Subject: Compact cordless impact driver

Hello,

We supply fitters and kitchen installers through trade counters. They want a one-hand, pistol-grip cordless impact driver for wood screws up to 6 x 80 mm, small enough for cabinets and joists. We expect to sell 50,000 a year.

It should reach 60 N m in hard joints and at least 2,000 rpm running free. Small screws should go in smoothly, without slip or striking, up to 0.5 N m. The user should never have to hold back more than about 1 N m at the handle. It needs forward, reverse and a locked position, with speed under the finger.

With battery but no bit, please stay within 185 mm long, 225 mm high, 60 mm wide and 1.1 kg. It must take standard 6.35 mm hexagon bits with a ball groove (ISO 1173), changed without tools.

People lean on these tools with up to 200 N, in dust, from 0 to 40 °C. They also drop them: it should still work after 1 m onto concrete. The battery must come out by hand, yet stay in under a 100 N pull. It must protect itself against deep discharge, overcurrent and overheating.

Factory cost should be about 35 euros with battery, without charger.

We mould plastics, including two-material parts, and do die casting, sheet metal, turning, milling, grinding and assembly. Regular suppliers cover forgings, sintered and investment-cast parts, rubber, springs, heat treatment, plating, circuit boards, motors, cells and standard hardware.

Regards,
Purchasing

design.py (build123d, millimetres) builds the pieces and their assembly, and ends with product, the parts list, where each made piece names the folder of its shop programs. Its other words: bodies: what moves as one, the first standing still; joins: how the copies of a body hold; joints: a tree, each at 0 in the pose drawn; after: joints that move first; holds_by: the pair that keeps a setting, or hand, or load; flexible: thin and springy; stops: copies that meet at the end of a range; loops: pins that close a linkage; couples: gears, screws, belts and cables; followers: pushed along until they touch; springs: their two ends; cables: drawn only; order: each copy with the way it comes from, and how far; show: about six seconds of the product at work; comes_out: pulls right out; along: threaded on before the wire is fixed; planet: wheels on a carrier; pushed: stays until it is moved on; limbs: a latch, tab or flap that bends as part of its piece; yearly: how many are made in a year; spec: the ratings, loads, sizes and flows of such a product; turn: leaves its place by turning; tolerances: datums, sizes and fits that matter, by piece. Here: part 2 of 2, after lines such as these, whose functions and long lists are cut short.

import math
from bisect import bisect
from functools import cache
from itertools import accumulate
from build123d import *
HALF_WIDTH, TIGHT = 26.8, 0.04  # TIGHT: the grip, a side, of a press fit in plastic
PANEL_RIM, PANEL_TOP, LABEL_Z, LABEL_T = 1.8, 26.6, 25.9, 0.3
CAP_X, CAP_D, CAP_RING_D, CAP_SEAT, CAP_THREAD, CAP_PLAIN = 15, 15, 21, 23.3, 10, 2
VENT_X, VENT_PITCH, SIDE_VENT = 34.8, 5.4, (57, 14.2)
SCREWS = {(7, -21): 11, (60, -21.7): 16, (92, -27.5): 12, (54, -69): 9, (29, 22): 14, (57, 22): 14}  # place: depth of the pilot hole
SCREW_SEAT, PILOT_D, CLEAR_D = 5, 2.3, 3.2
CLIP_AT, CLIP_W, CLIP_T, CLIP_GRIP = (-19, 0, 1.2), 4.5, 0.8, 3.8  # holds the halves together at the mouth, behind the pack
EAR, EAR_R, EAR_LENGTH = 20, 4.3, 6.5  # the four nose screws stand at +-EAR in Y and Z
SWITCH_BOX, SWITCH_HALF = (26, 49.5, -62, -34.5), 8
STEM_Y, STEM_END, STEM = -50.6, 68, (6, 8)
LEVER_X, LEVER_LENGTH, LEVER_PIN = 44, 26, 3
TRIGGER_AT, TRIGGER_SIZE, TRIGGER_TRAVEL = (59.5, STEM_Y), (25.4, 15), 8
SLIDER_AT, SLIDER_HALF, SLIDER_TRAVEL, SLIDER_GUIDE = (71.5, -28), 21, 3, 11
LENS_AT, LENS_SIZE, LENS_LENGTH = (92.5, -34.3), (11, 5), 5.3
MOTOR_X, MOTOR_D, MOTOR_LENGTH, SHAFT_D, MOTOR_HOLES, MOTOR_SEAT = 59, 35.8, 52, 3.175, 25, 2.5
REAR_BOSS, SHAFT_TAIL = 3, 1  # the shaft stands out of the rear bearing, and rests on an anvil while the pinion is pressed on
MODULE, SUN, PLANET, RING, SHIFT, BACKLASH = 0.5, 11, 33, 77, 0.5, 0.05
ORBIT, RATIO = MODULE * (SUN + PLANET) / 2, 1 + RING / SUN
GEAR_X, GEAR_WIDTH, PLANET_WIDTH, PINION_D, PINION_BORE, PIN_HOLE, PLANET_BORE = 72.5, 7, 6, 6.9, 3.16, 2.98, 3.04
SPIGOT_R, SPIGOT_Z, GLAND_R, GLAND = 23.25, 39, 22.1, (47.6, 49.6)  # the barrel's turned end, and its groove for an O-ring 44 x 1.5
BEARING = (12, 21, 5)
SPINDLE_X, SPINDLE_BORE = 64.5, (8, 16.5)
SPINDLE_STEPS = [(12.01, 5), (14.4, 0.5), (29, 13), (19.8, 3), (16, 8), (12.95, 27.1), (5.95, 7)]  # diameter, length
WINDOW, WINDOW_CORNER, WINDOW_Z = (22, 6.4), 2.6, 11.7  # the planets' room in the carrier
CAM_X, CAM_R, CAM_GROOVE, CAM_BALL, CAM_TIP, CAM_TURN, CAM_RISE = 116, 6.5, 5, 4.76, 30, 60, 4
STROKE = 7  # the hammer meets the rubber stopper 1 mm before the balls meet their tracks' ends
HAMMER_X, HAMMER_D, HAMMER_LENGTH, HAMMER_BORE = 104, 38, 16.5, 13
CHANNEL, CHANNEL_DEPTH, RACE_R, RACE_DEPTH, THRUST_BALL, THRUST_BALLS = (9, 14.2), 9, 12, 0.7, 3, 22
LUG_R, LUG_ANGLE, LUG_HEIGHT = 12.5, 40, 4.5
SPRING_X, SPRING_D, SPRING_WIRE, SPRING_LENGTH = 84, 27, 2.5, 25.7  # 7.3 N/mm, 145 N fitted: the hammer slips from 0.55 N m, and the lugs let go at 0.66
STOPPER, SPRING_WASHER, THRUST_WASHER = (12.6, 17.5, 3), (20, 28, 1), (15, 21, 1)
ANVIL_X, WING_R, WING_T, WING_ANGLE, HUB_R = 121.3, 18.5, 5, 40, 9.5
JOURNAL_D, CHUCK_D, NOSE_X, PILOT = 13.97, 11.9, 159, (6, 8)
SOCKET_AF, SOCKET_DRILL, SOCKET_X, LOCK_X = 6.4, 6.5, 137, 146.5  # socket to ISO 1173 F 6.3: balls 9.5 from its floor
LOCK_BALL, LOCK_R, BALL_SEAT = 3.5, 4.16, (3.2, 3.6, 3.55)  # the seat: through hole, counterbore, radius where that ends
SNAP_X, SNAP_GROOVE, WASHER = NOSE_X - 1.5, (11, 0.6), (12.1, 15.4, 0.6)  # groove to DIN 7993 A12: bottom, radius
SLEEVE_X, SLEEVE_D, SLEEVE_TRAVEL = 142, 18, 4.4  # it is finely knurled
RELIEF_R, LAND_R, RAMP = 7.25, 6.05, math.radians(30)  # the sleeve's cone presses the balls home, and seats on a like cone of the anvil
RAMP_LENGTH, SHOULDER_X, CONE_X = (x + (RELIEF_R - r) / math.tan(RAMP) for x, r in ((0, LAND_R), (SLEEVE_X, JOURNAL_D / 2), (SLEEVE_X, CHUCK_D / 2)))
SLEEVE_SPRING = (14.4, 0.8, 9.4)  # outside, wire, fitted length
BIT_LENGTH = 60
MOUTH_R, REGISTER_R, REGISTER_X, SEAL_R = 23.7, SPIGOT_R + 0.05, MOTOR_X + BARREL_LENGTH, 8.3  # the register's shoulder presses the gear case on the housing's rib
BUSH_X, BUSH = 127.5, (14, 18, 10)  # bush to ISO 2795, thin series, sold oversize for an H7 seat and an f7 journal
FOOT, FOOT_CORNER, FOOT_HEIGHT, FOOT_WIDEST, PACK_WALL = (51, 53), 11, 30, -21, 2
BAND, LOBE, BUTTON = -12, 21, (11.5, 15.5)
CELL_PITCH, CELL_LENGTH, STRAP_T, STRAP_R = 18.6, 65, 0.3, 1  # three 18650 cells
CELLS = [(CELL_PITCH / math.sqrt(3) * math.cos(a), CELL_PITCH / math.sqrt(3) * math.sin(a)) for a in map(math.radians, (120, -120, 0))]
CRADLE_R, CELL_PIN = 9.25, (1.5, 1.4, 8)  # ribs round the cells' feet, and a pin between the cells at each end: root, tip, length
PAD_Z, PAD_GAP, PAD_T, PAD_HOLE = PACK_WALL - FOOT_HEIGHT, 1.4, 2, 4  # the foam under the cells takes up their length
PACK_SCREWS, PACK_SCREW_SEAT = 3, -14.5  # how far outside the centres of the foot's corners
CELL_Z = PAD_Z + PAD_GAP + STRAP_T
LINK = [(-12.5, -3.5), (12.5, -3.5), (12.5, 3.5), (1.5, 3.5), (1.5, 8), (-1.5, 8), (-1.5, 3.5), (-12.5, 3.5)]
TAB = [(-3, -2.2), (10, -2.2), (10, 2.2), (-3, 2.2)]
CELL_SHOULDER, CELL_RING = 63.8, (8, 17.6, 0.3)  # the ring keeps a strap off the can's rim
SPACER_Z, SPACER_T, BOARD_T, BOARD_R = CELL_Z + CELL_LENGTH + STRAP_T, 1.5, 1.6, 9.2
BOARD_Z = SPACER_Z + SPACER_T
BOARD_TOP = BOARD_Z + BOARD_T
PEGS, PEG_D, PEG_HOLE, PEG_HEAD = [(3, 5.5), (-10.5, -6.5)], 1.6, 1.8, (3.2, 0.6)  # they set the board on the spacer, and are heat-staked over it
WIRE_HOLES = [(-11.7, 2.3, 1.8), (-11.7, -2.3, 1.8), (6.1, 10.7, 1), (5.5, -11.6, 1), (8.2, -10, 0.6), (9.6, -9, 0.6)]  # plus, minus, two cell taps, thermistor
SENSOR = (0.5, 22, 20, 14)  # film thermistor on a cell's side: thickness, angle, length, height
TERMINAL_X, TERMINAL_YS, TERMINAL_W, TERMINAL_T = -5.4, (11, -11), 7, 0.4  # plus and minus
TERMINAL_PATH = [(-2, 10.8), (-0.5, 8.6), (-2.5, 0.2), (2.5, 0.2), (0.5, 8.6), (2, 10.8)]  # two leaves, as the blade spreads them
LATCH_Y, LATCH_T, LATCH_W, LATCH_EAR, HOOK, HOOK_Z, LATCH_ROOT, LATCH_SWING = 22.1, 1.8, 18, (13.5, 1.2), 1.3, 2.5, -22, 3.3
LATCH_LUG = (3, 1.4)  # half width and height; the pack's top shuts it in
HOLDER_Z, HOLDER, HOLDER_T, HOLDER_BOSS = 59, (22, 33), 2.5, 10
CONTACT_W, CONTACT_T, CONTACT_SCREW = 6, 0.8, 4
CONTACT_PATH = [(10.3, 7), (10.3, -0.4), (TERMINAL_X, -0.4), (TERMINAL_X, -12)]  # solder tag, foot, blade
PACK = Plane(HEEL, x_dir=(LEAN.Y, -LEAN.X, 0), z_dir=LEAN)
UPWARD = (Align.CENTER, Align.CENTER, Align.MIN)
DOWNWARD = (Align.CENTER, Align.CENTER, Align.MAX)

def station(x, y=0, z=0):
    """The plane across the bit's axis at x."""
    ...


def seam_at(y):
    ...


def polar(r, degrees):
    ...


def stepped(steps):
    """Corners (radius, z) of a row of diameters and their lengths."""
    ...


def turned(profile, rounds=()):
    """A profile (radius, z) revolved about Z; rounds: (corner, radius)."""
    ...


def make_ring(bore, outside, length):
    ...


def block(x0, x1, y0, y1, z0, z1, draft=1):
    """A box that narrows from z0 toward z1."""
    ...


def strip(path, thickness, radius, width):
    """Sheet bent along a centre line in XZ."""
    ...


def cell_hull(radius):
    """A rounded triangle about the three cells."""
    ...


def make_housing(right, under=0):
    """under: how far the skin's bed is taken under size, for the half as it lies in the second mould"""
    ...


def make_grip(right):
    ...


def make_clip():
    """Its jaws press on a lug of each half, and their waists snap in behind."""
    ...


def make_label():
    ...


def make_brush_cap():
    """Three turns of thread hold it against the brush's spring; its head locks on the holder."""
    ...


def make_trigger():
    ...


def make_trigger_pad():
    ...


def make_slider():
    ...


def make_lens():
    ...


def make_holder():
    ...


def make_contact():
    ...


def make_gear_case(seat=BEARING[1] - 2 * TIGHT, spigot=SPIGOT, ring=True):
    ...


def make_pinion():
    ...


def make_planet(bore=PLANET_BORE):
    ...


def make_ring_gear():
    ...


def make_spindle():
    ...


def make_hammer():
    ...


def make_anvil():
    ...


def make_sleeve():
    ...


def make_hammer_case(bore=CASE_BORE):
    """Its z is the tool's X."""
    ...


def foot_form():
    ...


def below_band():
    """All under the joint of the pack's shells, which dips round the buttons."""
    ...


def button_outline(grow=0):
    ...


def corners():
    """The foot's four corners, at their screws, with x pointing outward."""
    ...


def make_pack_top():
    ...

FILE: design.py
def pack_base_room():
    floor, (length, width) = PACK_WALL - FOOT_HEIGHT, FOOT
    with BuildPart() as room:
        with BuildSketch():
            RectangleRounded(length - 4.2, width - 4.2, FOOT_CORNER - 2.1)
        extrude(amount=floor, taper=0.6)
        with PolarLocations(0, 2):  # the latches' tails wedge in these sockets
            add(block(-LATCH_W / 2 - 1.5, LATCH_W / 2 + 1.5, LATCH_Y - 2.2, width / 2, floor, LATCH_ROOT), mode=Mode.SUBTRACT)
            add(block(-LATCH_W / 2, LATCH_W / 2, LATCH_Y, LATCH_Y + LATCH_T, LATCH_ROOT, floor, 0.52))
            add(block(-LATCH_LUG[0] - 0.3, LATCH_LUG[0] + 0.3, LATCH_Y, LATCH_Y + LATCH_T + LATCH_LUG[1] + 0.25, FOOT_WIDEST + 2, LATCH_ROOT))
    return room.part


def pack_screw_wells():
    bottom = -FOOT_HEIGHT - 1
    return [place * turned([(0, bottom), (3.1, bottom), (2.9, PACK_SCREW_SEAT), (CLEAR_D / 2, PACK_SCREW_SEAT), (CLEAR_D / 2, BAND), (0, BAND)]) for place in corners()]

def make_pack_base():
    """All within it is."""
    with BuildPart() as base:
        add(foot_form())
        add(below_band(), mode=Mode.INTERSECT)
        add(pack_base_room(), mode=Mode.SUBTRACT)
        with Locations(*corners()):  # screw bosses, the ribs that tie them and set the top, and feet
            add([turned([(0, PAD_Z), (4.35, PAD_Z), (4.1, BAND), (0, BAND)]), block(3, 6.6, -0.7, 0.7, PAD_Z, BAND - 1, 0.6), block(3.6, 5.6, -0.5, 0.5, BAND - 1, BAND + 2.5)])
            with Locations((0, 0, -FOOT_HEIGHT)):
                Cone(4, 4.8, 0.8, align=DOWNWARD)
        add(pack_screw_wells(), mode=Mode.SUBTRACT)
        with BuildPart():  # the cradle's ribs, and their lead-in
            for k, angle, reach in ((0, 90, 11), (0, 180, 18.2), (1, -90, 11), (1, 180, 18.2), (2, 40, 16.9), (2, -40, 16.9)):
                with Locations(Location(CELLS[k], angle)):
                    add(block(CRADLE_R, reach, -0.65, 0.65, PAD_Z, LATCH_ROOT, 0.6))
            with Locations(*((x, y, LATCH_ROOT) for x, y in CELLS)):
                Cone(CRADLE_R - 0.2, CRADLE_R + 0.7, 2, align=DOWNWARD, mode=Mode.SUBTRACT)
        with Locations((0, 0, PAD_Z)):
            Cone(*CELL_PIN, align=UPWARD)
    return base.part


def make_latch():
    """Its z points out of the pack's side, its y up the handle."""
    w, ear, floor = LATCH_W / 2, LATCH_EAR[0], PACK_WALL - FOOT_HEIGHT
    face = FOOT[1] / 2 - LATCH_Y - 0.1
    with BuildPart() as latch:
        add(block(-w, w, floor, HOOK_Z + 3, 0, LATCH_T, 0))
        add(block(-LATCH_LUG[0], LATCH_LUG[0], LATCH_ROOT + 0.2, FOOT_WIDEST + 0.3, LATCH_T, LATCH_T + LATCH_LUG[1]))
        with BuildSketch():  # ears that hang it under the pack's deck
            Polygon((w, -18), (ear, -9), (ear, -PACK_WALL - 0.1), (-ear, -PACK_WALL - 0.1), (-ear, -9), (-w, -18), align=None)
        extrude(amount=LATCH_EAR[1])
        with BuildSketch(), Locations((0, -0.2)):
            add(button_outline())
        extrude(amount=face)
        fillet(latch.faces().sort_by(Axis.Z)[-1].edges(), 0.6)
        with BuildSketch(Plane.YZ):
            Polygon((HOOK_Z, LATCH_T), (HOOK_Z + 3, LATCH_T), (HOOK_Z + 0.5, LATCH_T + HOOK), (HOOK_Z, LATCH_T + HOOK), align=None)
        extrude(amount=w, both=True)
        with BuildSketch(), Locations((0, -0.2)):  # cored from behind
            add(button_outline(-1.7))
            split(bisect_by=Plane.XZ.offset(1.9))
        extrude(amount=face - 2, mode=Mode.SUBTRACT)
        with BuildSketch(Plane.XY.offset(face)):
            for y, span in ((-2.8, 6.8), (-7.8, 5.2)):
                Polygon((0, y), (-span, y - 4), (-span, y - 5.2), (0, y - 2.4), (span, y - 5.2), (span, y - 4), align=None)
        extrude(amount=-0.6, mode=Mode.SUBTRACT)
    return latch.part


def wire_ways():
    """The middle of each gap between two cells and the post's wall: rear, then the two flanks."""
    ends = [(Vector(a), Vector(b)) for a, b in zip(CELLS, CELLS[1:] + CELLS[:1])]
    return [(a + b) / 2 + (b - a).normalized().cross(Vector(0, 0, 7)) for a, b in ends]


def make_insulating_pad():
    with BuildPart() as pad:
        with BuildSketch():
            add(cell_hull(CRADLE_R - 0.25))
            Circle(PAD_HOLE / 2, mode=Mode.SUBTRACT)
        extrude(amount=PAD_T)
    return pad.part


def make_cell_spacer(head=PEG_HEAD):
    """It lies on the cells, parts their upper ends and carries the board. head: across and high, of each peg above the board."""
    with BuildPart() as spacer:
        with BuildSketch():
            add(cell_hull(BOARD_R - 0.5))
            with Locations(*wire_ways()):
                Circle(4.5, mode=Mode.SUBTRACT)
        extrude(amount=SPACER_T)
        Cone(*CELL_PIN, align=UPWARD, rotation=(180, 0, 0))
        with Locations(*((x, y, SPACER_T) for x, y in PEGS)):
            add(turned([(0, 0), *stepped([(PEG_D, BOARD_T), head]), (0, BOARD_T + head[1])]))
    return spacer.part


def make_board():
    with BuildPart() as board:
        with BuildSketch():
            add(cell_hull(BOARD_R))
            for x, y, d in WIRE_HOLES:
                with Locations((x, y)):
                    Circle(d / 2, mode=Mode.SUBTRACT)
            with Locations(*PEGS):
                Circle(PEG_HOLE / 2, mode=Mode.SUBTRACT)
        extrude(amount=BOARD_T)
    return board.part


def make_strap(corners):
    with BuildPart() as strap:
        with BuildSketch() as sketch:
            Polygon(*corners, align=None)
            fillet(sketch.vertices(), STRAP_R)
        extrude(amount=STRAP_T)
    return strap.part


def make_terminal():
    return strip(TERMINAL_PATH, TERMINAL_T, 2 * TERMINAL_T, TERMINAL_W)


# ---- Bought parts, by their outsides

def make_screw(d, length, head=5.5):
    with BuildPart() as screw:
        add(turned([(0, -length), (d / 2 - 0.5, -length), (d / 2, 0.8 - length), (d / 2, 0), (head / 2, 0), (head / 2, 2.4), (0, 2.4)], [((head / 2, 2.4), 1.2)]))
        with Locations((0, 0, 2.4)), PolarLocations(0, 2, angular_range=180):
            Box(3, 0.7, 2.6, mode=Mode.SUBTRACT)
    return screw.part


def make_ball(d):
    with BuildPart() as ball:
        Sphere(d / 2)
    return ball.part


def make_torus(d, wire, angle=360):
    with BuildPart() as torus:
        Torus(d / 2, wire / 2, major_angle=angle)
    return torus.part


def make_motor():
    """Can, boss, shaft and screw holes of a 540 frame."""
    with BuildPart() as motor:
        Cylinder(MOTOR_D / 2, MOTOR_LENGTH, align=DOWNWARD)
        fillet(motor.edges().filter_by(GeomType.CIRCLE), 0.9)
        Cylinder(6.5, 4.5, align=UPWARD)
        with PolarLocations(MOTOR_HOLES / 2, 2):
            Cylinder(1.5, 4, align=DOWNWARD, mode=Mode.SUBTRACT)
        with Locations((0, 0, -MOTOR_LENGTH)):
            Cylinder(6.5, REAR_BOSS, align=DOWNWARD)
            with PolarLocations(11, 2):
                Box(0.5, 3.6, 5, align=DOWNWARD)  # terminals
        Hole(SHAFT_D / 2 + 0.02)
        with Locations((0, 0, VENT_X - MOTOR_X)), PolarLocations(MOTOR_D / 2, 2, 90):
            Box(4, 12, 6, mode=Mode.SUBTRACT)  # the fan's windows
        with Locations(*(Plane((0, side * CAP_SEAT, CAP_X - MOTOR_X), z_dir=(0, side, 0)) for side in (1, -1))):  # brush holders
            Cylinder(6.7, 8, align=DOWNWARD)
            CounterBoreHole(CAP_THREAD / 2, CAP_THREAD / 2 + 0.2, CAP_PLAIN + 0.2, 6.5)
    return motor.part


def make_motor_shaft():
    tail, end = -MOTOR_LENGTH - REAR_BOSS - SHAFT_TAIL, GEAR_X + GEAR_WIDTH - MOTOR_X
    return turned([(0, tail), (SHAFT_D / 2, tail), (SHAFT_D / 2, end), (SHAFT_D / 2 - 0.2, end + 0.5), (0, end + 0.5)])


def make_switch():
    x0, x1, y0, y1 = SWITCH_BOX
    with BuildPart() as switch:
        add(block(x0, x1, y0, y1, -SWITCH_HALF, SWITCH_HALF, 0))
        with Locations(station(x1, STEM_Y)):
            Box(STEM[0] + 0.2, STEM[1] + 0.2, TRIGGER_TRAVEL + 10, align=DOWNWARD, mode=Mode.SUBTRACT)
        with Locations(Plane((LEVER_X, y1, 0), z_dir=(0, 1, 0))):
            Cylinder(2.05, 5, align=DOWNWARD, mode=Mode.SUBTRACT)
    return switch.part


def make_switch_stem():
    with BuildPart() as stem:
        Box(*STEM, STEM_END - SWITCH_BOX[1] + 10, align=DOWNWARD)
    return stem.part

def make_switch_lever():
    with BuildPart() as lever:
        with BuildSketch(Plane.XY.offset(0.1)):
            SlotCenterPoint((LEVER_LENGTH / 2, 0), (LEVER_LENGTH, 0), 4.4)
        extrude(amount=1.6)
        with Locations((0, 0, 0.1)):
            Cylinder(2, 5, align=DOWNWARD)
        with Locations((LEVER_LENGTH, 0, 1)):
            Cylinder(LEVER_PIN / 2, 5.5, align=UPWARD)
    return lever.part


def make_led():
    with BuildPart() as led:
        add(turned([(0, 0), (1.9, 0), (1.9, 1), (1.5, 1), (1.5, 5.16), (0, 5.16)], [((1.5, 5.16), 1.45)]))
        with Locations((0, 1.25, 0), (0, -1.25, 0)):
            Box(0.5, 0.5, 4, align=DOWNWARD)
    return led.part


def make_cell():
    return turned([(0, 0), (8.8, 0), (9.2, 0.5), (9.2, 63.3), (8.8, CELL_SHOULDER), (3.3, CELL_SHOULDER), (3.3, CELL_LENGTH), (0, CELL_LENGTH)])


def make_thermistor():
    """As it lies on its cell."""
    thickness, angle, length, _ = SENSOR
    with BuildPart() as film:
        with BuildSketch(Plane.XZ), Locations((9.2, 0)):
            Rectangle(thickness, length, align=(Align.MIN, Align.MIN))
        revolve(axis=Axis.Z, revolution_arc=angle)
    return film.part


def make_bit():
    """PH2, shank to ISO 1173 E 6.3, with a waist behind the tip."""
    with BuildPart() as bit:
        with BuildSketch():
            RegularPolygon(6.35 / 2, 6, major_radius=False, rotation=30)
        extrude(amount=BIT_LENGTH)
        add(turned([(0, 0), (3.3, 0), (3.8, 0.5), (3.8, 39.5), (2.4, 41.5), (2.4, 44), (3.8, 46), (3.8, 48.5), (2.8, 50), (3, 56), (0.9, BIT_LENGTH), (0, BIT_LENGTH)]),
            mode=Mode.INTERSECT)
        with Locations((0, 0, LOCK_X - SOCKET_X)):
            Torus(4.8, 2.4, mode=Mode.SUBTRACT)
        with Locations((0, 0, BIT_LENGTH + 1)), PolarLocations(3.2, 4, 45), Locations(Rot(0, -13, 0) * Rot(0, 0, 45)):
            Box(4, 4, 13, align=DOWNWARD, mode=Mode.SUBTRACT)
    return bit.part

POSE = Location((0, 0, HALF_WIDTH), (0, 0, -90))
IN_PACK = POSE * PACK.location
FLIP = Rot(180, 0, 0)
RING_X, SHOULDER = SPRING_X + SPRING_LENGTH, SPINDLE_X + stepped(SPINDLE_STEPS)[9][1]
WASHER_X = SNAP_X - 0.5 - WASHER[2]
SPRING_SEAT = WASHER_X - SLEEVE_SPRING[2]
WING_TURN = CAM_TIP - 90 + (LUG_ANGLE + WING_ANGLE) / 2 + 0.1  # the wings lie just ahead of the lugs
LEVER_AT, LEVER_SWING = (LEVER_X, SWITCH_BOX[3], 0), math.degrees(math.asin(SLIDER_TRAVEL / LEVER_LENGTH))  # set to forward
LATCHES = [IN_PACK * Rot(0, 0, turn) * Pos(0, -LATCH_Y) * Rot(90, 0, 0) for turn in (0, 180)]
THRUST = [polar(RACE_R, 360 * k / THRUST_BALLS) for k in range(THRUST_BALLS)]
EARS = [(y, z) for y in (EAR, -EAR) for z in (EAR, -EAR)]
CELL_TOP = CELL_Z + CELL_LENGTH
SENSOR_AT = Location((*CELLS[2], SENSOR[3]), -120)
CELL_PLACES = [IN_PACK * (Pos(*c, CELL_Z) if k < 2 else Pos(*c, CELL_TOP) * FLIP) for k, c in enumerate(CELLS)]


def on_axis(x, y=0, z=0, turn=0):
    return POSE * station(x, y, z).location * Rot(0, 0, turn)


PLANETS = [on_axis(SPINDLE_X + WINDOW_Z - PLANET_WIDTH / 2, side * ORBIT) for side in (1, -1)]


def toward(a, b, z):
    """A place in the pack at a, with its x toward b."""
    return IN_PACK * Plane((*tuple(a)[:2], z), x_dir=Vector(b) - Vector(a), z_dir=(0, 0, 1)).location


def between(i, k):
    return (Vector(CELLS[i]) + Vector(CELLS[k])) / 2


if __name__ == "__main__":
    label, cap, planet, latch, contact, terminal = make_label(), make_brush_cap(), make_planet(), make_latch(), make_contact(), make_terminal()
    cell, link, tab, seat, pin = make_cell(), make_strap(LINK), make_strap(TAB), make_ring(*SPRING_WASHER), turned([(0, 0), (1.37, 0), (1.5, 0.5), (1.5, 12), (0, 12)])
    cam_ball, thrust_ball, lock_ball = make_ball(CAM_BALL), make_ball(THRUST_BALL), make_ball(LOCK_BALL)
    housing_screw, nose_screw, motor_screw, short_screw = make_screw(2.9, 13), make_screw(2.9, 19), make_screw(3, 6, 5.6), make_screw(2.9, 9.5)
    assembly = Compound(children=[
        POSE * make_housing(False),  # Left housing-1
        POSE * make_housing(True),  # Right housing-1
        POSE * make_grip(False),  # Left grip-1
        POSE * make_grip(True),  # Right grip-1
        *[POSE * side * Pos(0, 0, LABEL_Z) * label for side in (Pos(), FLIP)],  # Label
        *[POSE * side * Pos(CAP_X, 0, CAP_SEAT) * cap for side in (Pos(), FLIP)],  # Brush cap
        *[POSE * Pos(x, y, SCREW_SEAT) * housing_screw for x, y in SCREWS],  # Housing screw
        IN_PACK * Location(CLIP_AT, (0, 0, 90)) * make_clip(),  # Clip-1
        on_axis(0) * make_hammer_case(),  # Hammer case-1
        *[on_axis(seam_at(y) + EAR_LENGTH, y, z) * nose_screw for y, z in EARS],  # Nose screw
        on_axis(BUSH_X) * make_ring(*BUSH),  # Bush-1
        on_axis(BUSH_X + BUSH[2] + 1) * make_torus(15.5, 1.5),  # O-ring-1
        on_axis(BUSH_X - 1) * make_ring(*THRUST_WASHER),  # Thrust washer-1
        on_axis(MOTOR_X) * make_motor(),  # Motor-1
        on_axis(MOTOR_X) * make_motor_shaft(),  # Motor shaft-1
        on_axis(MOTOR_X) * make_gear_case(),  # Gear case-1
        on_axis(MOTOR_X + sum(GLAND) / 2) * make_torus(45.5, 1.5),  # Case O-ring-1
        *[on_axis(MOTOR_X + MOTOR_SEAT, side * MOTOR_HOLES / 2) * motor_screw for side in (1, -1)],  # Motor screw, thread lock
        on_axis(SPINDLE_X) * make_ring(15.2, *BEARING[1:]),  # Bearing outer ring-1
        on_axis(SPINDLE_X) * make_ring(BEARING[0], 14.9, BEARING[2]),  # Bearing inner ring-1
        on_axis(GEAR_X) * make_pinion(),  # Pinion-1
        on_axis(GEAR_X) * make_ring_gear(),  # Ring gear-1
        *[place * planet for place in PLANETS],  # Planet
        *[on_axis(SPRING_X - 1.2, side * ORBIT) * Pos(0, 0, -12) * pin for side in (1, -1)],  # Planet pin
        on_axis(SPINDLE_X) * make_spindle(),  # Spindle-1
        on_axis(SHOULDER) * make_ring(*STOPPER),  # Stopper-1
        *[on_axis(x) * seat for x in (SPRING_X - 1, RING_X)],  # Spring washer
        on_axis(SPRING_X) * make_ring(SPRING_D - 2 * SPRING_WIRE, SPRING_D, SPRING_LENGTH),  # Main spring-1
        *[on_axis(RING_X + 1 + THRUST_BALL / 2, y, z) * thrust_ball for y, z in THRUST],  # Thrust ball
        on_axis(HAMMER_X, turn=CAM_TIP) * make_hammer(),  # Hammer-1
        *[on_axis(CAM_X, *polar(side * CAM_R, CAM_TIP)) * cam_ball for side in (1, -1)],  # Cam ball
        on_axis(ANVIL_X, turn=WING_TURN) * make_anvil(),  # Anvil-1
        *[on_axis(LOCK_X, *polar(side * LOCK_R, WING_TURN)) * lock_ball for side in (1, -1)],  # Lock ball
        on_axis(SLEEVE_X) * make_sleeve(),  # Chuck sleeve-1
        on_axis(SPRING_SEAT) * make_ring(SLEEVE_SPRING[0] - 2 * SLEEVE_SPRING[1], SLEEVE_SPRING[0], SLEEVE_SPRING[2]),  # Sleeve spring-1
        on_axis(WASHER_X) * make_ring(*WASHER),  # Sleeve washer-1
        on_axis(SNAP_X) * make_torus(12, 1, 330),  # Snap ring-1
        on_axis(SOCKET_X, turn=WING_TURN) * make_bit(),  # Bit-1
        POSE * make_switch(),  # Switch-1
        on_axis(STEM_END, STEM_Y) * make_switch_stem(),  # Switch stem-1
        POSE * Pos(LEVER_AT) * Rot(0, LEVER_SWING, 0) * Rot(-90, 0, 0) * make_switch_lever(),  # Switch lever-1
        on_axis(*TRIGGER_AT) * make_trigger(),  # Trigger-1
        on_axis(*TRIGGER_AT) * make_trigger_pad(),  # Trigger pad-1
        POSE * Pos(*SLIDER_AT, -SLIDER_TRAVEL) * make_slider(),  # Direction slider-1
        on_axis(*LENS_AT) * make_lens(),  # Lens-1
        on_axis(LENS_AT[0] - 1, LENS_AT[1]) * make_led(),  # LED-1
        IN_PACK * Pos(0, 0, HOLDER_Z) * make_holder(),  # Terminal holder-1
        *[IN_PACK * Pos(0, y, HOLDER_Z) * contact for y in TERMINAL_YS],  # Contact
        *[IN_PACK * Pos(CONTACT_SCREW, y, HOLDER_Z - CONTACT_T) * FLIP * short_screw for y in TERMINAL_YS],  # Contact screw
        IN_PACK * make_pack_top(),  # Pack top-1
        IN_PACK * make_pack_base(),  # Pack base-1
        *[IN_PACK * place * Pos(0, 0, PACK_SCREW_SEAT) * FLIP * short_screw for place in corners()],  # Pack screw
        *[place * latch for place in LATCHES],  # Latch
        *[place * cell for place in CELL_PLACES],  # Cell
        *[place * Pos(0, 0, CELL_SHOULDER) * make_ring(*CELL_RING) for place in CELL_PLACES],  # Insulating ring
        *[toward(between(i, k), CELLS[i], z) * link for i, k, z in ((2, 0, CELL_Z - STRAP_T), (1, 2, CELL_TOP))],  # Cell link
        *[toward(CELLS[k], wire_ways()[0], z) * tab for k, z in ((0, CELL_TOP), (1, CELL_Z - STRAP_T))],  # Cell tab
        IN_PACK * Pos(0, 0, PAD_Z) * make_insulating_pad(),  # Insulating pad-1
        IN_PACK * SENSOR_AT * make_thermistor(),  # Thermistor-1
        IN_PACK * Pos(0, 0, SPACER_Z) * make_cell_spacer(),  # Cell spacer-1
        IN_PACK * Pos(0, 0, BOARD_Z) * make_board(),  # Pack board-1
        *[IN_PACK * Pos(TERMINAL_X, y, BOARD_TOP) * terminal for y in TERMINAL_YS],  # Pack terminal
    ])


def at(*point, frame=POSE):
    return [round(v, 3) for v in (frame * Pos(*point)).position]


def copies(name, count):
    return [f"{name}-{k + 1}" for k in range(count)]


def made(name, material, finish, **more):
    return {name: {"folder": name.lower().replace(" ", "_"), "material": material, "finish": finish, **more}}


def put(names, way, travel, **more):
    return {"put": names if isinstance(names, list) else [names], "from": list(way), "travel": travel, **more}


def wire(body, d, colour, *points):
    ways = [(Vector(points[min(k + 1, len(points) - 1)]) - Vector(points[max(k - 1, 0)])).normalized() for k in range(len(points))]
    return {"d": d, "finish": f"{colour} plastic", "through": [[body, p, list(way)] for p, way in zip(points, ways)]}


def in_pack(*point):
    return at(*point, frame=IN_PACK)


def way_of(place):
    """Where the z of a place points."""
    return Plane(place).z_dir


FORWARD, BACK, UP, RIGHT, LEFT = (0, -1, 0), (0, 1, 0), (1, 0, 0), (0, 0, 1), (0, 0, -1)
ALONG = way_of(IN_PACK)
BALL_WAYS, CAM_WAYS = ([Plane(on_axis(0, turn=first + turn)).x_dir for turn in (0, 180)] for first in (WING_TURN, CAM_TIP))
TWIST = CAM_TURN * STROKE / CAM_RISE  # of the hammer against the spindle; the balls go half as far
BALL_LIFT = LAND_R - LOCK_R + (SLEEVE_X + RAMP_LENGTH + SLEEVE_TRAVEL - LOCK_X) * math.tan(RAMP) - LOCK_BALL / 2 / math.cos(RAMP)
NYLON, CASE_STEEL, GREY, YELLOW = "PA6-GF30", "case-hardening steel 16MnCr5", "#6b6c6a plastic", "#f0b920 plastic"
MOTOR = "brushed DC motor 540 with fan, brush holders, brushes and suppression capacitors, 10.8 V, 20000 rpm, 0.35 N m at stall"
SWITCH = "DC trigger switch 12 V 20 A with speed control, brake, return spring and detented reversing lever"
HAMMER_PARTS = ["Hammer-1", "Spring washer-2", *copies("Thrust ball", THRUST_BALLS)]
LEAD_D = 2.4  # 1.3 mm2 of copper
PACK_WIRES = [[(-11.1, 1.9, SPACER_Z)], [(-11.3, -1.5, CELL_Z), (-12.4, 0, CELL_Z + 4), (-12.4, 0, 0), (-12.6, -0.3, CELL_TOP - 4)],
              [(*WIRE_HOLES[2][:2], CELL_Z), (*WIRE_HOLES[2][:2], 0)], [(*WIRE_HOLES[3][:2], SPACER_Z)],
              *([tuple((SENSOR_AT * Pos(*polar(9.6, angle), SENSOR[2])).position), (x, y, SPACER_Z)] for angle, (x, y, _) in zip((6, 16), WIRE_HOLES[4:]))]


def blow(start, way):
    """One blow: the hammer climbs the cam, passes the wings, and is thrown at the next ones."""
    tracks, over = ("cam" if way > 0 else "reverse cam", "hammer.turn"), 2 * TWIST / 3
    return [{"move": {"motor": RATIO * (start + way * turn), **dict.fromkeys(tracks, -way * twist / 2)}, "seconds": seconds, "steady": True}
            for turn, twist, seconds in ((TWIST, TWIST, 0.3), (over + LUG_ANGLE + WING_ANGLE + 2, over, 0.15), (180, 0, 0.1), (210, 0, 0.1))]


def run(start, end, blows):
    """Pull the trigger, turn the bit freely from start to end, strike, and let go."""
    way = math.copysign(1, end - start)
    return [{"move": {"trigger": TRIGGER_TRAVEL}, "light": True, "seconds": 0.3}, {"move": {"motor": RATIO * end}, "seconds": abs(end - start) / 500, "steady": True},
            *(step for k in range(blows) for step in blow(end + way * 210 * k, way)), {"move": {"trigger": 0}, "light": False, "seconds": 0.3}]


product = {
    "name": "cordless impact driver",
    "yearly": 50000,
    "pieces": {
        **made("Left housing", NYLON, GREY), **made("Right housing", NYLON, GREY),
        **made("Left grip", "TPE", "#222428 rubber"), **made("Right grip", "TPE", "#222428 rubber"),
        **made("Label", "PET", "#26262c plastic"),
        **made("Brush cap", "PBT-GF30", "#2a2c30 plastic", threads=[{"male": True, "d": CAP_THREAD, "pitch": 1, "from": [0, 0, -CAP_PLAIN], "to": [0, 0, -5.5]}]),
        **made("Hammer case", "aluminium A380", "aluminium"), **made("Gear case", NYLON, "black plastic"),
        **made("Pinion", "alloy steel 42CrMo4", "steel"), **made("Planet", "sintered steel", "steel"), **made("Ring gear", "sintered steel", "steel"),
        **made("Spindle", CASE_STEEL, "steel"), **made("Hammer", CASE_STEEL, "steel"), **made("Anvil", "alloy steel 42CrMo4", "blackened steel"),
        **made("Stopper", "rubber NBR", "black rubber"), **made("Main spring", "spring steel", "steel"), **made("Sleeve spring", "spring steel", "steel"),
        **made("Chuck sleeve", "free-cutting steel 11SMnPb30", "blackened steel"), **made("Sleeve washer", "spring steel", "blackened steel"),
        **made("Spring washer", CASE_STEEL, "steel"), **made("Thrust washer", "steel C45", "steel"), **made("Clip", "spring steel", "blackened steel", flexible=True),
        **made("Trigger", "ABS", YELLOW), **made("Trigger pad", "TPE", "#222428 rubber"), **made("Direction slider", "ABS", YELLOW), **made("Lens", "PC", "clear"),
        **made("Terminal holder", "PA6-GF30 V0", "black plastic"), **made("Contact", "brass C260", "silver"),
        **made("Pack top", "PC-ABS V0", "#62666e plastic"), **made("Pack base", "PC-ABS V0", "#1e2024 plastic"), **made("Latch", "acetal (POM)", YELLOW),
        **made("Cell link", "steel DC01", "nickel"), **made("Cell tab", "steel DC01", "nickel"), **made("Insulating pad", "foam", "grey foam"),
        **made("Pack board", "FR4", "green"), **made("Pack terminal", "phosphor bronze", "silver", flexible=True), **made("Insulating ring", "card", "card"),
        **made("Cell spacer", "PC-ABS V0", "black plastic", set=True),
        "Housing screw": {"bought": "TAPPING 2.9x13"}, "Nose screw": {"bought": "TAPPING 2.9x19", "finish": "blackened steel"},
        "Contact screw": {"bought": "TAPPING 2.9x9.5"}, "Pack screw": {"bought": "TAPPING 2.9x9.5"}, "Motor screw, thread lock": {"bought": "ISO7045 M3x6"},
        "Bearing outer ring": {"bought": "BEARING 6801"}, "Bearing inner ring": {"bought": "BEARING 6801"}, "O-ring": {"bought": "ORING 14x1.5", "material": "rubber NBR"},
        "Case O-ring": {"bought": "ORING 44x1.5", "material": "rubber NBR"}, "Cam ball": {"bought": "BALL 4.76"}, "Thrust ball": {"bought": "BALL 3"}, "Lock ball": {"bought": "BALL 3.5"},
        "Cell": {"bought": "lithium-ion cell 18650, 3.6 V 1.5 Ah 20 A, in a nickel-plated steel can with a shrink sleeve", "material": "steel", "finish": "nickel", "grams": 43},
        "LED": {"bought": "LED 3 mm white, 12 V 0.2 W, with built-in resistor", "material": "epoxy", "finish": "clear", "grams": 0.2},
        "Bush": {"bought": "sintered bronze bush 14 x 18 x 10", "material": "sintered bronze SINT-A50, oil-soaked", "finish": "bronze", "grams": 6.7},
        "Thermistor": {"bought": "film thermistor NTC 10k, B 3435, with leads", "material": "polyimide", "finish": "#c07820 plastic", "grams": 0.1},
        "Planet pin": {"bought": "hardened dowel pin 3 m6 x 12, steel, ISO 8734", "material": "hardened steel, 60 HRC", "finish": "ground steel", "grams": 0.67},
        "Snap ring": {"bought": "round wire snap ring DIN 7993 A12, on a shaft 12, wire 1", "material": "spring steel", "finish": "steel, oiled", "grams": 0.21, "flexible": True},
        "Bit": {"bought": "screwdriver bit PH2 x 60, ISO 1173 E 6.3", "material": "hardened tool steel", "finish": "#6a5048 steel", "grams": 14},
        "Motor": {"bought": MOTOR, "material": "steel", "finish": "zinc steel", "grams": 182, "threads": [
            *({"male": False, "d": 3, "pitch": 0.5, "from": [x, 0, 0], "to": [x, 0, -4]} for x in (-MOTOR_HOLES / 2, MOTOR_HOLES / 2)),
            *({"male": False, "d": CAP_THREAD, "pitch": 1, "from": [0, s * (CAP_SEAT - CAP_PLAIN - 0.2), CAP_X - MOTOR_X], "to": [0, s * (CAP_SEAT - 6.5), CAP_X - MOTOR_X]} for s in (1, -1))]},
        "Motor shaft": {"bought": MOTOR, "material": "steel", "finish": "steel", "grams": 4.8},
        "Switch": {"bought": SWITCH, "material": "pa6", "finish": "black plastic", "grams": 26},
        "Switch stem": {"bought": SWITCH, "material": "pa6", "finish": "black plastic", "grams": 1.5},
        "Switch lever": {"bought": SWITCH, "material": "pa6", "finish": "white plastic", "grams": 0.4},
    },

    "bodies": {
        "frame": ["Left housing-1"], "rotor": ["Motor shaft-1", "Pinion-1"], **{f"planet {k}": [f"Planet-{k}"] for k in (1, 2)},
        "spindle": ["Spindle-1", "Bearing inner ring-1", "Stopper-1", "Spring washer-1", *copies("Planet pin", 2)],
        "spring": ["Main spring-1"], "cam balls": copies("Cam ball", 2), "hammer": HAMMER_PARTS,
        "anvil": ["Anvil-1", "Sleeve washer-1", "Snap ring-1", "Sleeve spring-1"], "sleeve": ["Chuck sleeve-1"],
        "ball 1": ["Lock ball-1"], "ball 2": ["Lock ball-2"], "bit": ["Bit-1"],
        "trigger": ["Trigger-1", "Trigger pad-1", "Switch stem-1"], "lever": ["Switch lever-1"], "slider": ["Direction slider-1"],
        "pack": ["Pack top-1", "Pack base-1", "Insulating pad-1", "Cell spacer-1", "Pack board-1", "Thermistor-1", *copies("Latch", 2), *copies("Cell", 3), *copies("Cell link", 2),
                 *copies("Cell tab", 2), *copies("Pack screw", 4), *copies("Pack terminal", 2), *copies("Insulating ring", 3)],
    },
    "joins": [
        ["Left grip-1", "Left housing-1", "overmould"], ["Right grip-1", "Right housing-1", "overmould"], ["Trigger pad-1", "Trigger-1", "overmould"],
        ["Label-1", "Right housing-1", "glue"], ["Label-2", "Left housing-1", "glue"], ["Bush-1", "Hammer case-1", "press"], ["Pinion-1", "Motor shaft-1", "press"],
        ["Gear case-1", "Ring gear-1", "overmould"], ["Bearing outer ring-1", "Gear case-1", "press"], ["Bearing inner ring-1", "Spindle-1", "press"],
        ["Stopper-1", "Spindle-1", "press"], ["Clip-1", "Left housing-1", "snap"], ["Clip-1", "Right housing-1", "snap"],
        *([pin, "Spindle-1", "press"] for pin in copies("Planet pin", 2)),
        ["Snap ring-1", "Anvil-1", "snap"], ["Trigger-1", "Switch stem-1", "press"], ["LED-1", "Lens-1", "press"],
        ["Thermistor-1", "Cell-3", "glue"], ["Cell spacer-1", "Pack board-1", "stake"], *([latch, "Pack base-1", "press"] for latch in copies("Latch", 2)),
        # The straps are spot-welded
        *([strap, f"Cell-{k}", "weld"] for strap, k in (("Cell link-1", 1), ("Cell link-1", 3), ("Cell link-2", 2), ("Cell link-2", 3), ("Cell tab-1", 1), ("Cell tab-2", 2))),
        *([terminal, "Pack board-1", "solder"] for terminal in copies("Pack terminal", 2)), *([f"Insulating ring-{k}", f"Cell-{k}", "glue"] for k in (1, 2, 3)),
    ],

    "joints": [
        {"name": "motor", "type": "hinge", "on": "frame", "moves": "rotor", "at": at(MOTOR_X, 0, 0), "axis": FORWARD},
        {"name": "spindle", "type": "hinge", "on": "frame", "moves": "spindle", "at": at(SPINDLE_X, 0, 0), "axis": FORWARD},
        *({"name": f"planet {k}", "type": "hinge", "on": "spindle", "moves": f"planet {k}", "at": at(GEAR_X, y, 0), "axis": FORWARD} for k, y in ((1, ORBIT), (2, -ORBIT))),
        *({"name": name, "type": "screw", "on": on, "moves": moves, "at": at(CAM_X, 0, 0), "axis": FORWARD, "pitch": way * CAM_RISE * 360 / CAM_TURN, "range": sorted([-way * CAM_TURN, 0])}
          for name, on, moves, way in (("cam", "spindle", "spring", 1), ("reverse cam", "spring", "cam balls", -1))),
        {"name": "hammer", "type": "turn-slide", "on": "cam balls", "moves": "hammer", "at": at(CAM_X, 0, 0), "axis": FORWARD, "range": {"turn": [-CAM_TURN, CAM_TURN], "slide": [-CAM_RISE, 0]}},
        {"name": "anvil", "type": "hinge", "on": "frame", "moves": "anvil", "at": at(BUSH_X, 0, 0), "axis": FORWARD},
        {"name": "sleeve", "type": "slide", "on": "anvil", "moves": "sleeve", "at": at(LOCK_X, 0, 0), "axis": FORWARD, "range": [0, SLEEVE_TRAVEL]},
        *({"name": f"ball {k}", "type": "slide", "on": "anvil", "moves": f"ball {k}", "at": list(Vector(at(LOCK_X, 0, 0)) + way * LOCK_R), "axis": list(way),
           "range": [0, BALL_LIFT], "after": {"sleeve": SLEEVE_TRAVEL}} for k, way in enumerate(BALL_WAYS, 1)),
        {"name": "bit", "type": "slide", "on": "anvil", "moves": "bit", "at": at(LOCK_X, 0, 0), "axis": FORWARD, "range": [0, 25], "comes_out": True,
         "after": {"sleeve": SLEEVE_TRAVEL, "ball 1": BALL_LIFT, "ball 2": BALL_LIFT}},
        # The trigger's spring and the detents for forward, locked and reverse lie inside the switch. A thumb moves the slider, and that the lever
        {"name": "trigger", "type": "slide", "on": "frame", "moves": "trigger", "at": at(SWITCH_BOX[1], STEM_Y, 0), "axis": BACK, "range": [0, TRIGGER_TRAVEL]},
        {"name": "lever", "type": "hinge", "on": "frame", "moves": "lever", "at": at(*LEVER_AT), "axis": UP, "range": [-2 * LEVER_SWING, 0],
         "holds_by": ["Switch lever-1", "Switch-1"]},
        {"name": "direction", "type": "slide", "on": "frame", "moves": "slider", "at": at(*SLIDER_AT, 0), "axis": RIGHT, "range": [0, 2 * SLIDER_TRAVEL]},
        {"name": "pack", "type": "slide", "on": "frame", "moves": "pack", "at": in_pack(0, 0, 0), "axis": list(-ALONG), "range": [0, 58], "comes_out": True,
         "after": {"latch 1": LATCH_SWING, "latch 2": LATCH_SWING}},
    ],
    "limbs": [{"name": f"latch {k}", "of": f"Latch-{k}", "box": [[-15, LATCH_ROOT, -1], [15, 7, 6]], "at": at(0, LATCH_ROOT, LATCH_T / 2, frame=place),
               "axis": list(-Plane(place).x_dir), "range": [0, LATCH_SWING]} for k, place in enumerate(LATCHES, 1)],
    "stops": [{"joint": "sleeve", "at": 0, "between": ["Chuck sleeve-1", "Anvil-1"]}, {"joint": "sleeve", "at": SLEEVE_TRAVEL, "between": ["Chuck sleeve-1", "Sleeve washer-1"]},
              *({"joint": name, "at": turn, "between": ["Cam ball-1", "Spindle-1"]} for name, turn in (("cam", -CAM_TURN), ("reverse cam", CAM_TURN))),
              {"joint": "direction", "at": 0, "between": ["Direction slider-1", "Left housing-1"]},
              {"joint": "direction", "at": 2 * SLIDER_TRAVEL, "between": ["Direction slider-1", "Right housing-1"]}],
    "loops": [{"between": ["slider", "lever"], "type": "slot", "at": at(LEVER_X + polar(LEVER_LENGTH, LEVER_SWING)[0], SLIDER_AT[1] - 1, -SLIDER_TRAVEL),
               "axis": UP, "along": FORWARD}],
    "couples": [{"follows": "spindle", "drive": "motor", "ratio": 1 / RATIO, "between": ["Planet-1", "Pinion-1"], "planet": True},
                *({"follows": f"planet {k}", "drive": "spindle", "ratio": -RING / PLANET, "between": [f"Planet-{k}", "Ring gear-1"], "planet": True} for k in (1, 2))],
    "followers": [{"joint": "hammer.slide", "between": ["Hammer-1", "Cam ball-1"], "toward": 1}, {"joint": "anvil", "between": ["Anvil-1", "Hammer-1"], "pushed": True}],
    "springs": [{"copy": "Main spring-1", "from": ["spindle", at(SPRING_X, 0, 0)], "to": ["hammer", at(RING_X, 0, 0)]},
                {"copy": "Sleeve spring-1", "from": ["sleeve", at(SPRING_SEAT, 0, 0)], "to": ["anvil", at(WASHER_X, 0, 0)]}],
    "cables": [
        *(wire("frame", LEAD_D, colour, in_pack(CONTACT_PATH[0][0], y, HOLDER_Z + 6.5), in_pack(CONTACT_PATH[0][0], y, HOLDER_Z + 11), at(43, -67, -y / 2), at(43, SWITCH_BOX[2], -y / 2))
          for colour, y in zip(("red", "black"), TERMINAL_YS)),
        wire("frame", LEAD_D, "red", *(at(*p) for p in ((29, SWITCH_BOX[3], 5), (26, -27, 6), (17, -19.5, 10), (8, -14.5, 14), (4, -12, 9), (4.5, -11, 1.8)))),
        wire("frame", LEAD_D, "black", *(at(*p) for p in ((29, SWITCH_BOX[3], -5), (26, -27, -6), (17, -19.5, -10), (7, -14, -14), (4, -6, -12), (4, 7, -9), (4.5, 11, -1.8)))),
        *(wire("frame", 0.9, colour, *(at(x, y, side * z) for x, y, z in ((SWITCH_BOX[1], -36, 6), (61, -33, 6.2), (72, -32.8, 6.1), (81, -33.8, 3), (LENS_AT[0] - 5, LENS_AT[1], 1.25))))
          for colour, side in (("red", 1), ("black", -1))),
        *(wire("pack", LEAD_D if d > 1 else d, colour, *(in_pack(*p) for p in (*way, (x, y, BOARD_Z + 0.2))))
          for (x, y, d), colour, way in zip(WIRE_HOLES, ("red", "black", "white", "blue", "yellow", "yellow"), PACK_WIRES)),
    ],
    # Grips, trigger pad and gear case are moulded on, not put on; the wires are soldered before their parts are laid in
    "order": [
        {"group": "impact unit", "steps": [
            {"group": "spindle", "steps": [
                {"put": ["Spindle-1"]}, put("Planet-1", UP, 25), put("Planet-2", -Vector(UP), 25), put(copies("Planet pin", 2), FORWARD, 60),
                put(["Bearing inner ring-1", "Bearing outer ring-1"], BACK, 10), put("Stopper-1", FORWARD, 40)]},
            # The hammer stands on its lugs, with its greased channel up, until the cam balls shut the stack
            {"put": ["Hammer-1"]}, put(copies("Thrust ball", THRUST_BALLS), BACK, 15), put("Spring washer-2", BACK, 12), put("Main spring-1", BACK, 12),
            put("Spring washer-1", BACK, 5), put("@spindle", BACK, 50),
            *(put(f"Cam ball-{k}", way, 20, aside={name: list(Vector(BACK) * STROKE) for name in HAMMER_PARTS}) for k, way in enumerate(CAM_WAYS, 1))]},
        {"group": "drive", "steps": [
            {"group": "gear case", "steps": [{"put": ["Ring gear-1"]}, put("Gear case-1", BACK, 40), put("Case O-ring-1", FORWARD, 6)]},
            {"put": ["Motor-1", "Motor shaft-1"]}, put("Pinion-1", FORWARD, 12), put("@gear case", FORWARD, 25), put(copies("Motor screw, thread lock", 2), FORWARD, 55),
            put("@impact unit", FORWARD, 50)]},
        {"group": "nose", "steps": [
            {"put": ["Hammer case-1"]}, put("O-ring-1", BACK, 65), put("Bush-1", BACK, 60), put("Thrust washer-1", BACK, 50), put("Anvil-1", BACK, 80),
            *(put(f"Lock ball-{k}", way, 10) for k, way in enumerate(BALL_WAYS, 1)),
            put("Chuck sleeve-1", FORWARD, 20), put("Sleeve spring-1", FORWARD, 15), put("Sleeve washer-1", FORWARD, 5), put("Snap ring-1", FORWARD, 5)]},
        {"group": "switch", "steps": [
            {"put": ["Switch-1", "Switch stem-1", "Switch lever-1"]}, {"group": "trigger", "steps": [{"put": ["Trigger-1"]}, put("Trigger pad-1", FORWARD, 5)]},
            put("@trigger", FORWARD, 12), put("Direction slider-1", UP, 10)]},
        {"group": "lamp", "steps": [{"put": ["Lens-1"]}, put("LED-1", BACK, 8)]},
        {"group": "terminals", "steps": [{"put": ["Terminal holder-1"]}, put(copies("Contact", 2), -ALONG, 10), put(copies("Contact screw", 2), -ALONG, 12)]},
        {"group": "pack", "steps": [
            {"put": ["Pack top-1"]},
            *({"put": [f"Latch-{k}"], "path": [list(Vector(way) * 1.5), list(ALONG * 80)]} for k, way in ((1, LEFT), (2, RIGHT))),
            {"group": "cells", "steps": [
                *({"group": f"cell {k}", "steps": [{"put": [f"Cell-{k}"]}, put(f"Insulating ring-{k}", way_of(place), 5)]} for k, place in enumerate(CELL_PLACES, 1)),
                {"put": ["Cell link-1", "Cell tab-2"]}, *(put(f"@cell {k}", ALONG, 70) for k in (1, 2, 3)), put(["Cell link-2", "Cell tab-1"], ALONG, 10), put("Thermistor-1", Plane(IN_PACK * SENSOR_AT * Rot(0, 0, 45)).x_dir, 12),
                {"group": "board", "steps": [{"put": ["Pack board-1"]}, put(copies("Pack terminal", 2), ALONG, 10), put("Cell spacer-1", -ALONG, 8)]},
                put("@board", ALONG, 12)]},
            put("@cells", -ALONG, 80), put("Insulating pad-1", -ALONG, 10), put("Pack base-1", -ALONG, 30), put(copies("Pack screw", 4), -ALONG, 30)]},
        {"group": "right half", "steps": [{"put": ["Right housing-1"]}, put("Right grip-1", RIGHT, 30)]},
        {"put": ["Left housing-1"]}, put("Left grip-1", LEFT, 30), put("@drive", RIGHT, 55), put("@switch", RIGHT, 45), put("@lamp", RIGHT, 15), put("@terminals", RIGHT, 25),
        put("@right half", RIGHT, 35), put(copies("Housing screw", len(SCREWS)), RIGHT, 40), put("Clip-1", -ALONG, 15), put("@nose", FORWARD, 60), put(copies("Nose screw", 4), FORWARD, 60),
        put(["Brush cap-1", "Label-1"], RIGHT, 15), put(["Brush cap-2", "Label-2"], LEFT, 15), put("@pack", -ALONG, 58),
        put("Bit-1", FORWARD, 25, aside={"Chuck sleeve-1": list(Vector(FORWARD) * SLEEVE_TRAVEL), **{f"Lock ball-{k}": list(way * 0.8) for k, way in enumerate(BALL_WAYS, 1)}}),
    ],
    "show": [*run(0, 720, 2), {"move": {"lever": -2 * LEVER_SWING}, "seconds": 0.3}, *run(1140, 780, 1),
             {"move": {"sleeve": SLEEVE_TRAVEL, "lever": 0}, "seconds": 0.4}, {"move": {"sleeve": 0}, "seconds": 0.3}],
    "tolerances": {
        "Hammer case": {"features": [{"at": [REGISTER_R, 0, REGISTER_X - 2], "size": "H9"}, {"at": [BUSH[1] / 2, 0, BUSH_X + BUSH[2] / 2], "size": "H7", "position": 0.05}]},
        "Anvil": {"features": [{"at": [JOURNAL_D / 2, 0, 2 * WING_T], "size": "js6"}, {"at": [PILOT[0] / 2, 0, PILOT[1] / 2], "size": "H7"}]},
        "Pinion": {"features": [{"at": [0, 0, GEAR_WIDTH / 2], "d": PINION_BORE, "size": "JS7"}]},
    },
    "spec": {"volts": 10.8, "watts": 200, "size": [None, None, 2 * HALF_WIDTH], "grams": 1000, "rpm": 2500,
             # The peak of a blow acts from hammer to bit; gears and spindle carry no more than the stalled motor gives
             "loads": [{"on": "Bit-1", "newtons": 200, "way": BACK}, {"joint": "anvil", "newton_metres": 90}, {"joint": "spindle", "newton_metres": 2.8},
                       {"on": "Pack base-1", "newtons": 100, "way": list(-ALONG)}]},
}
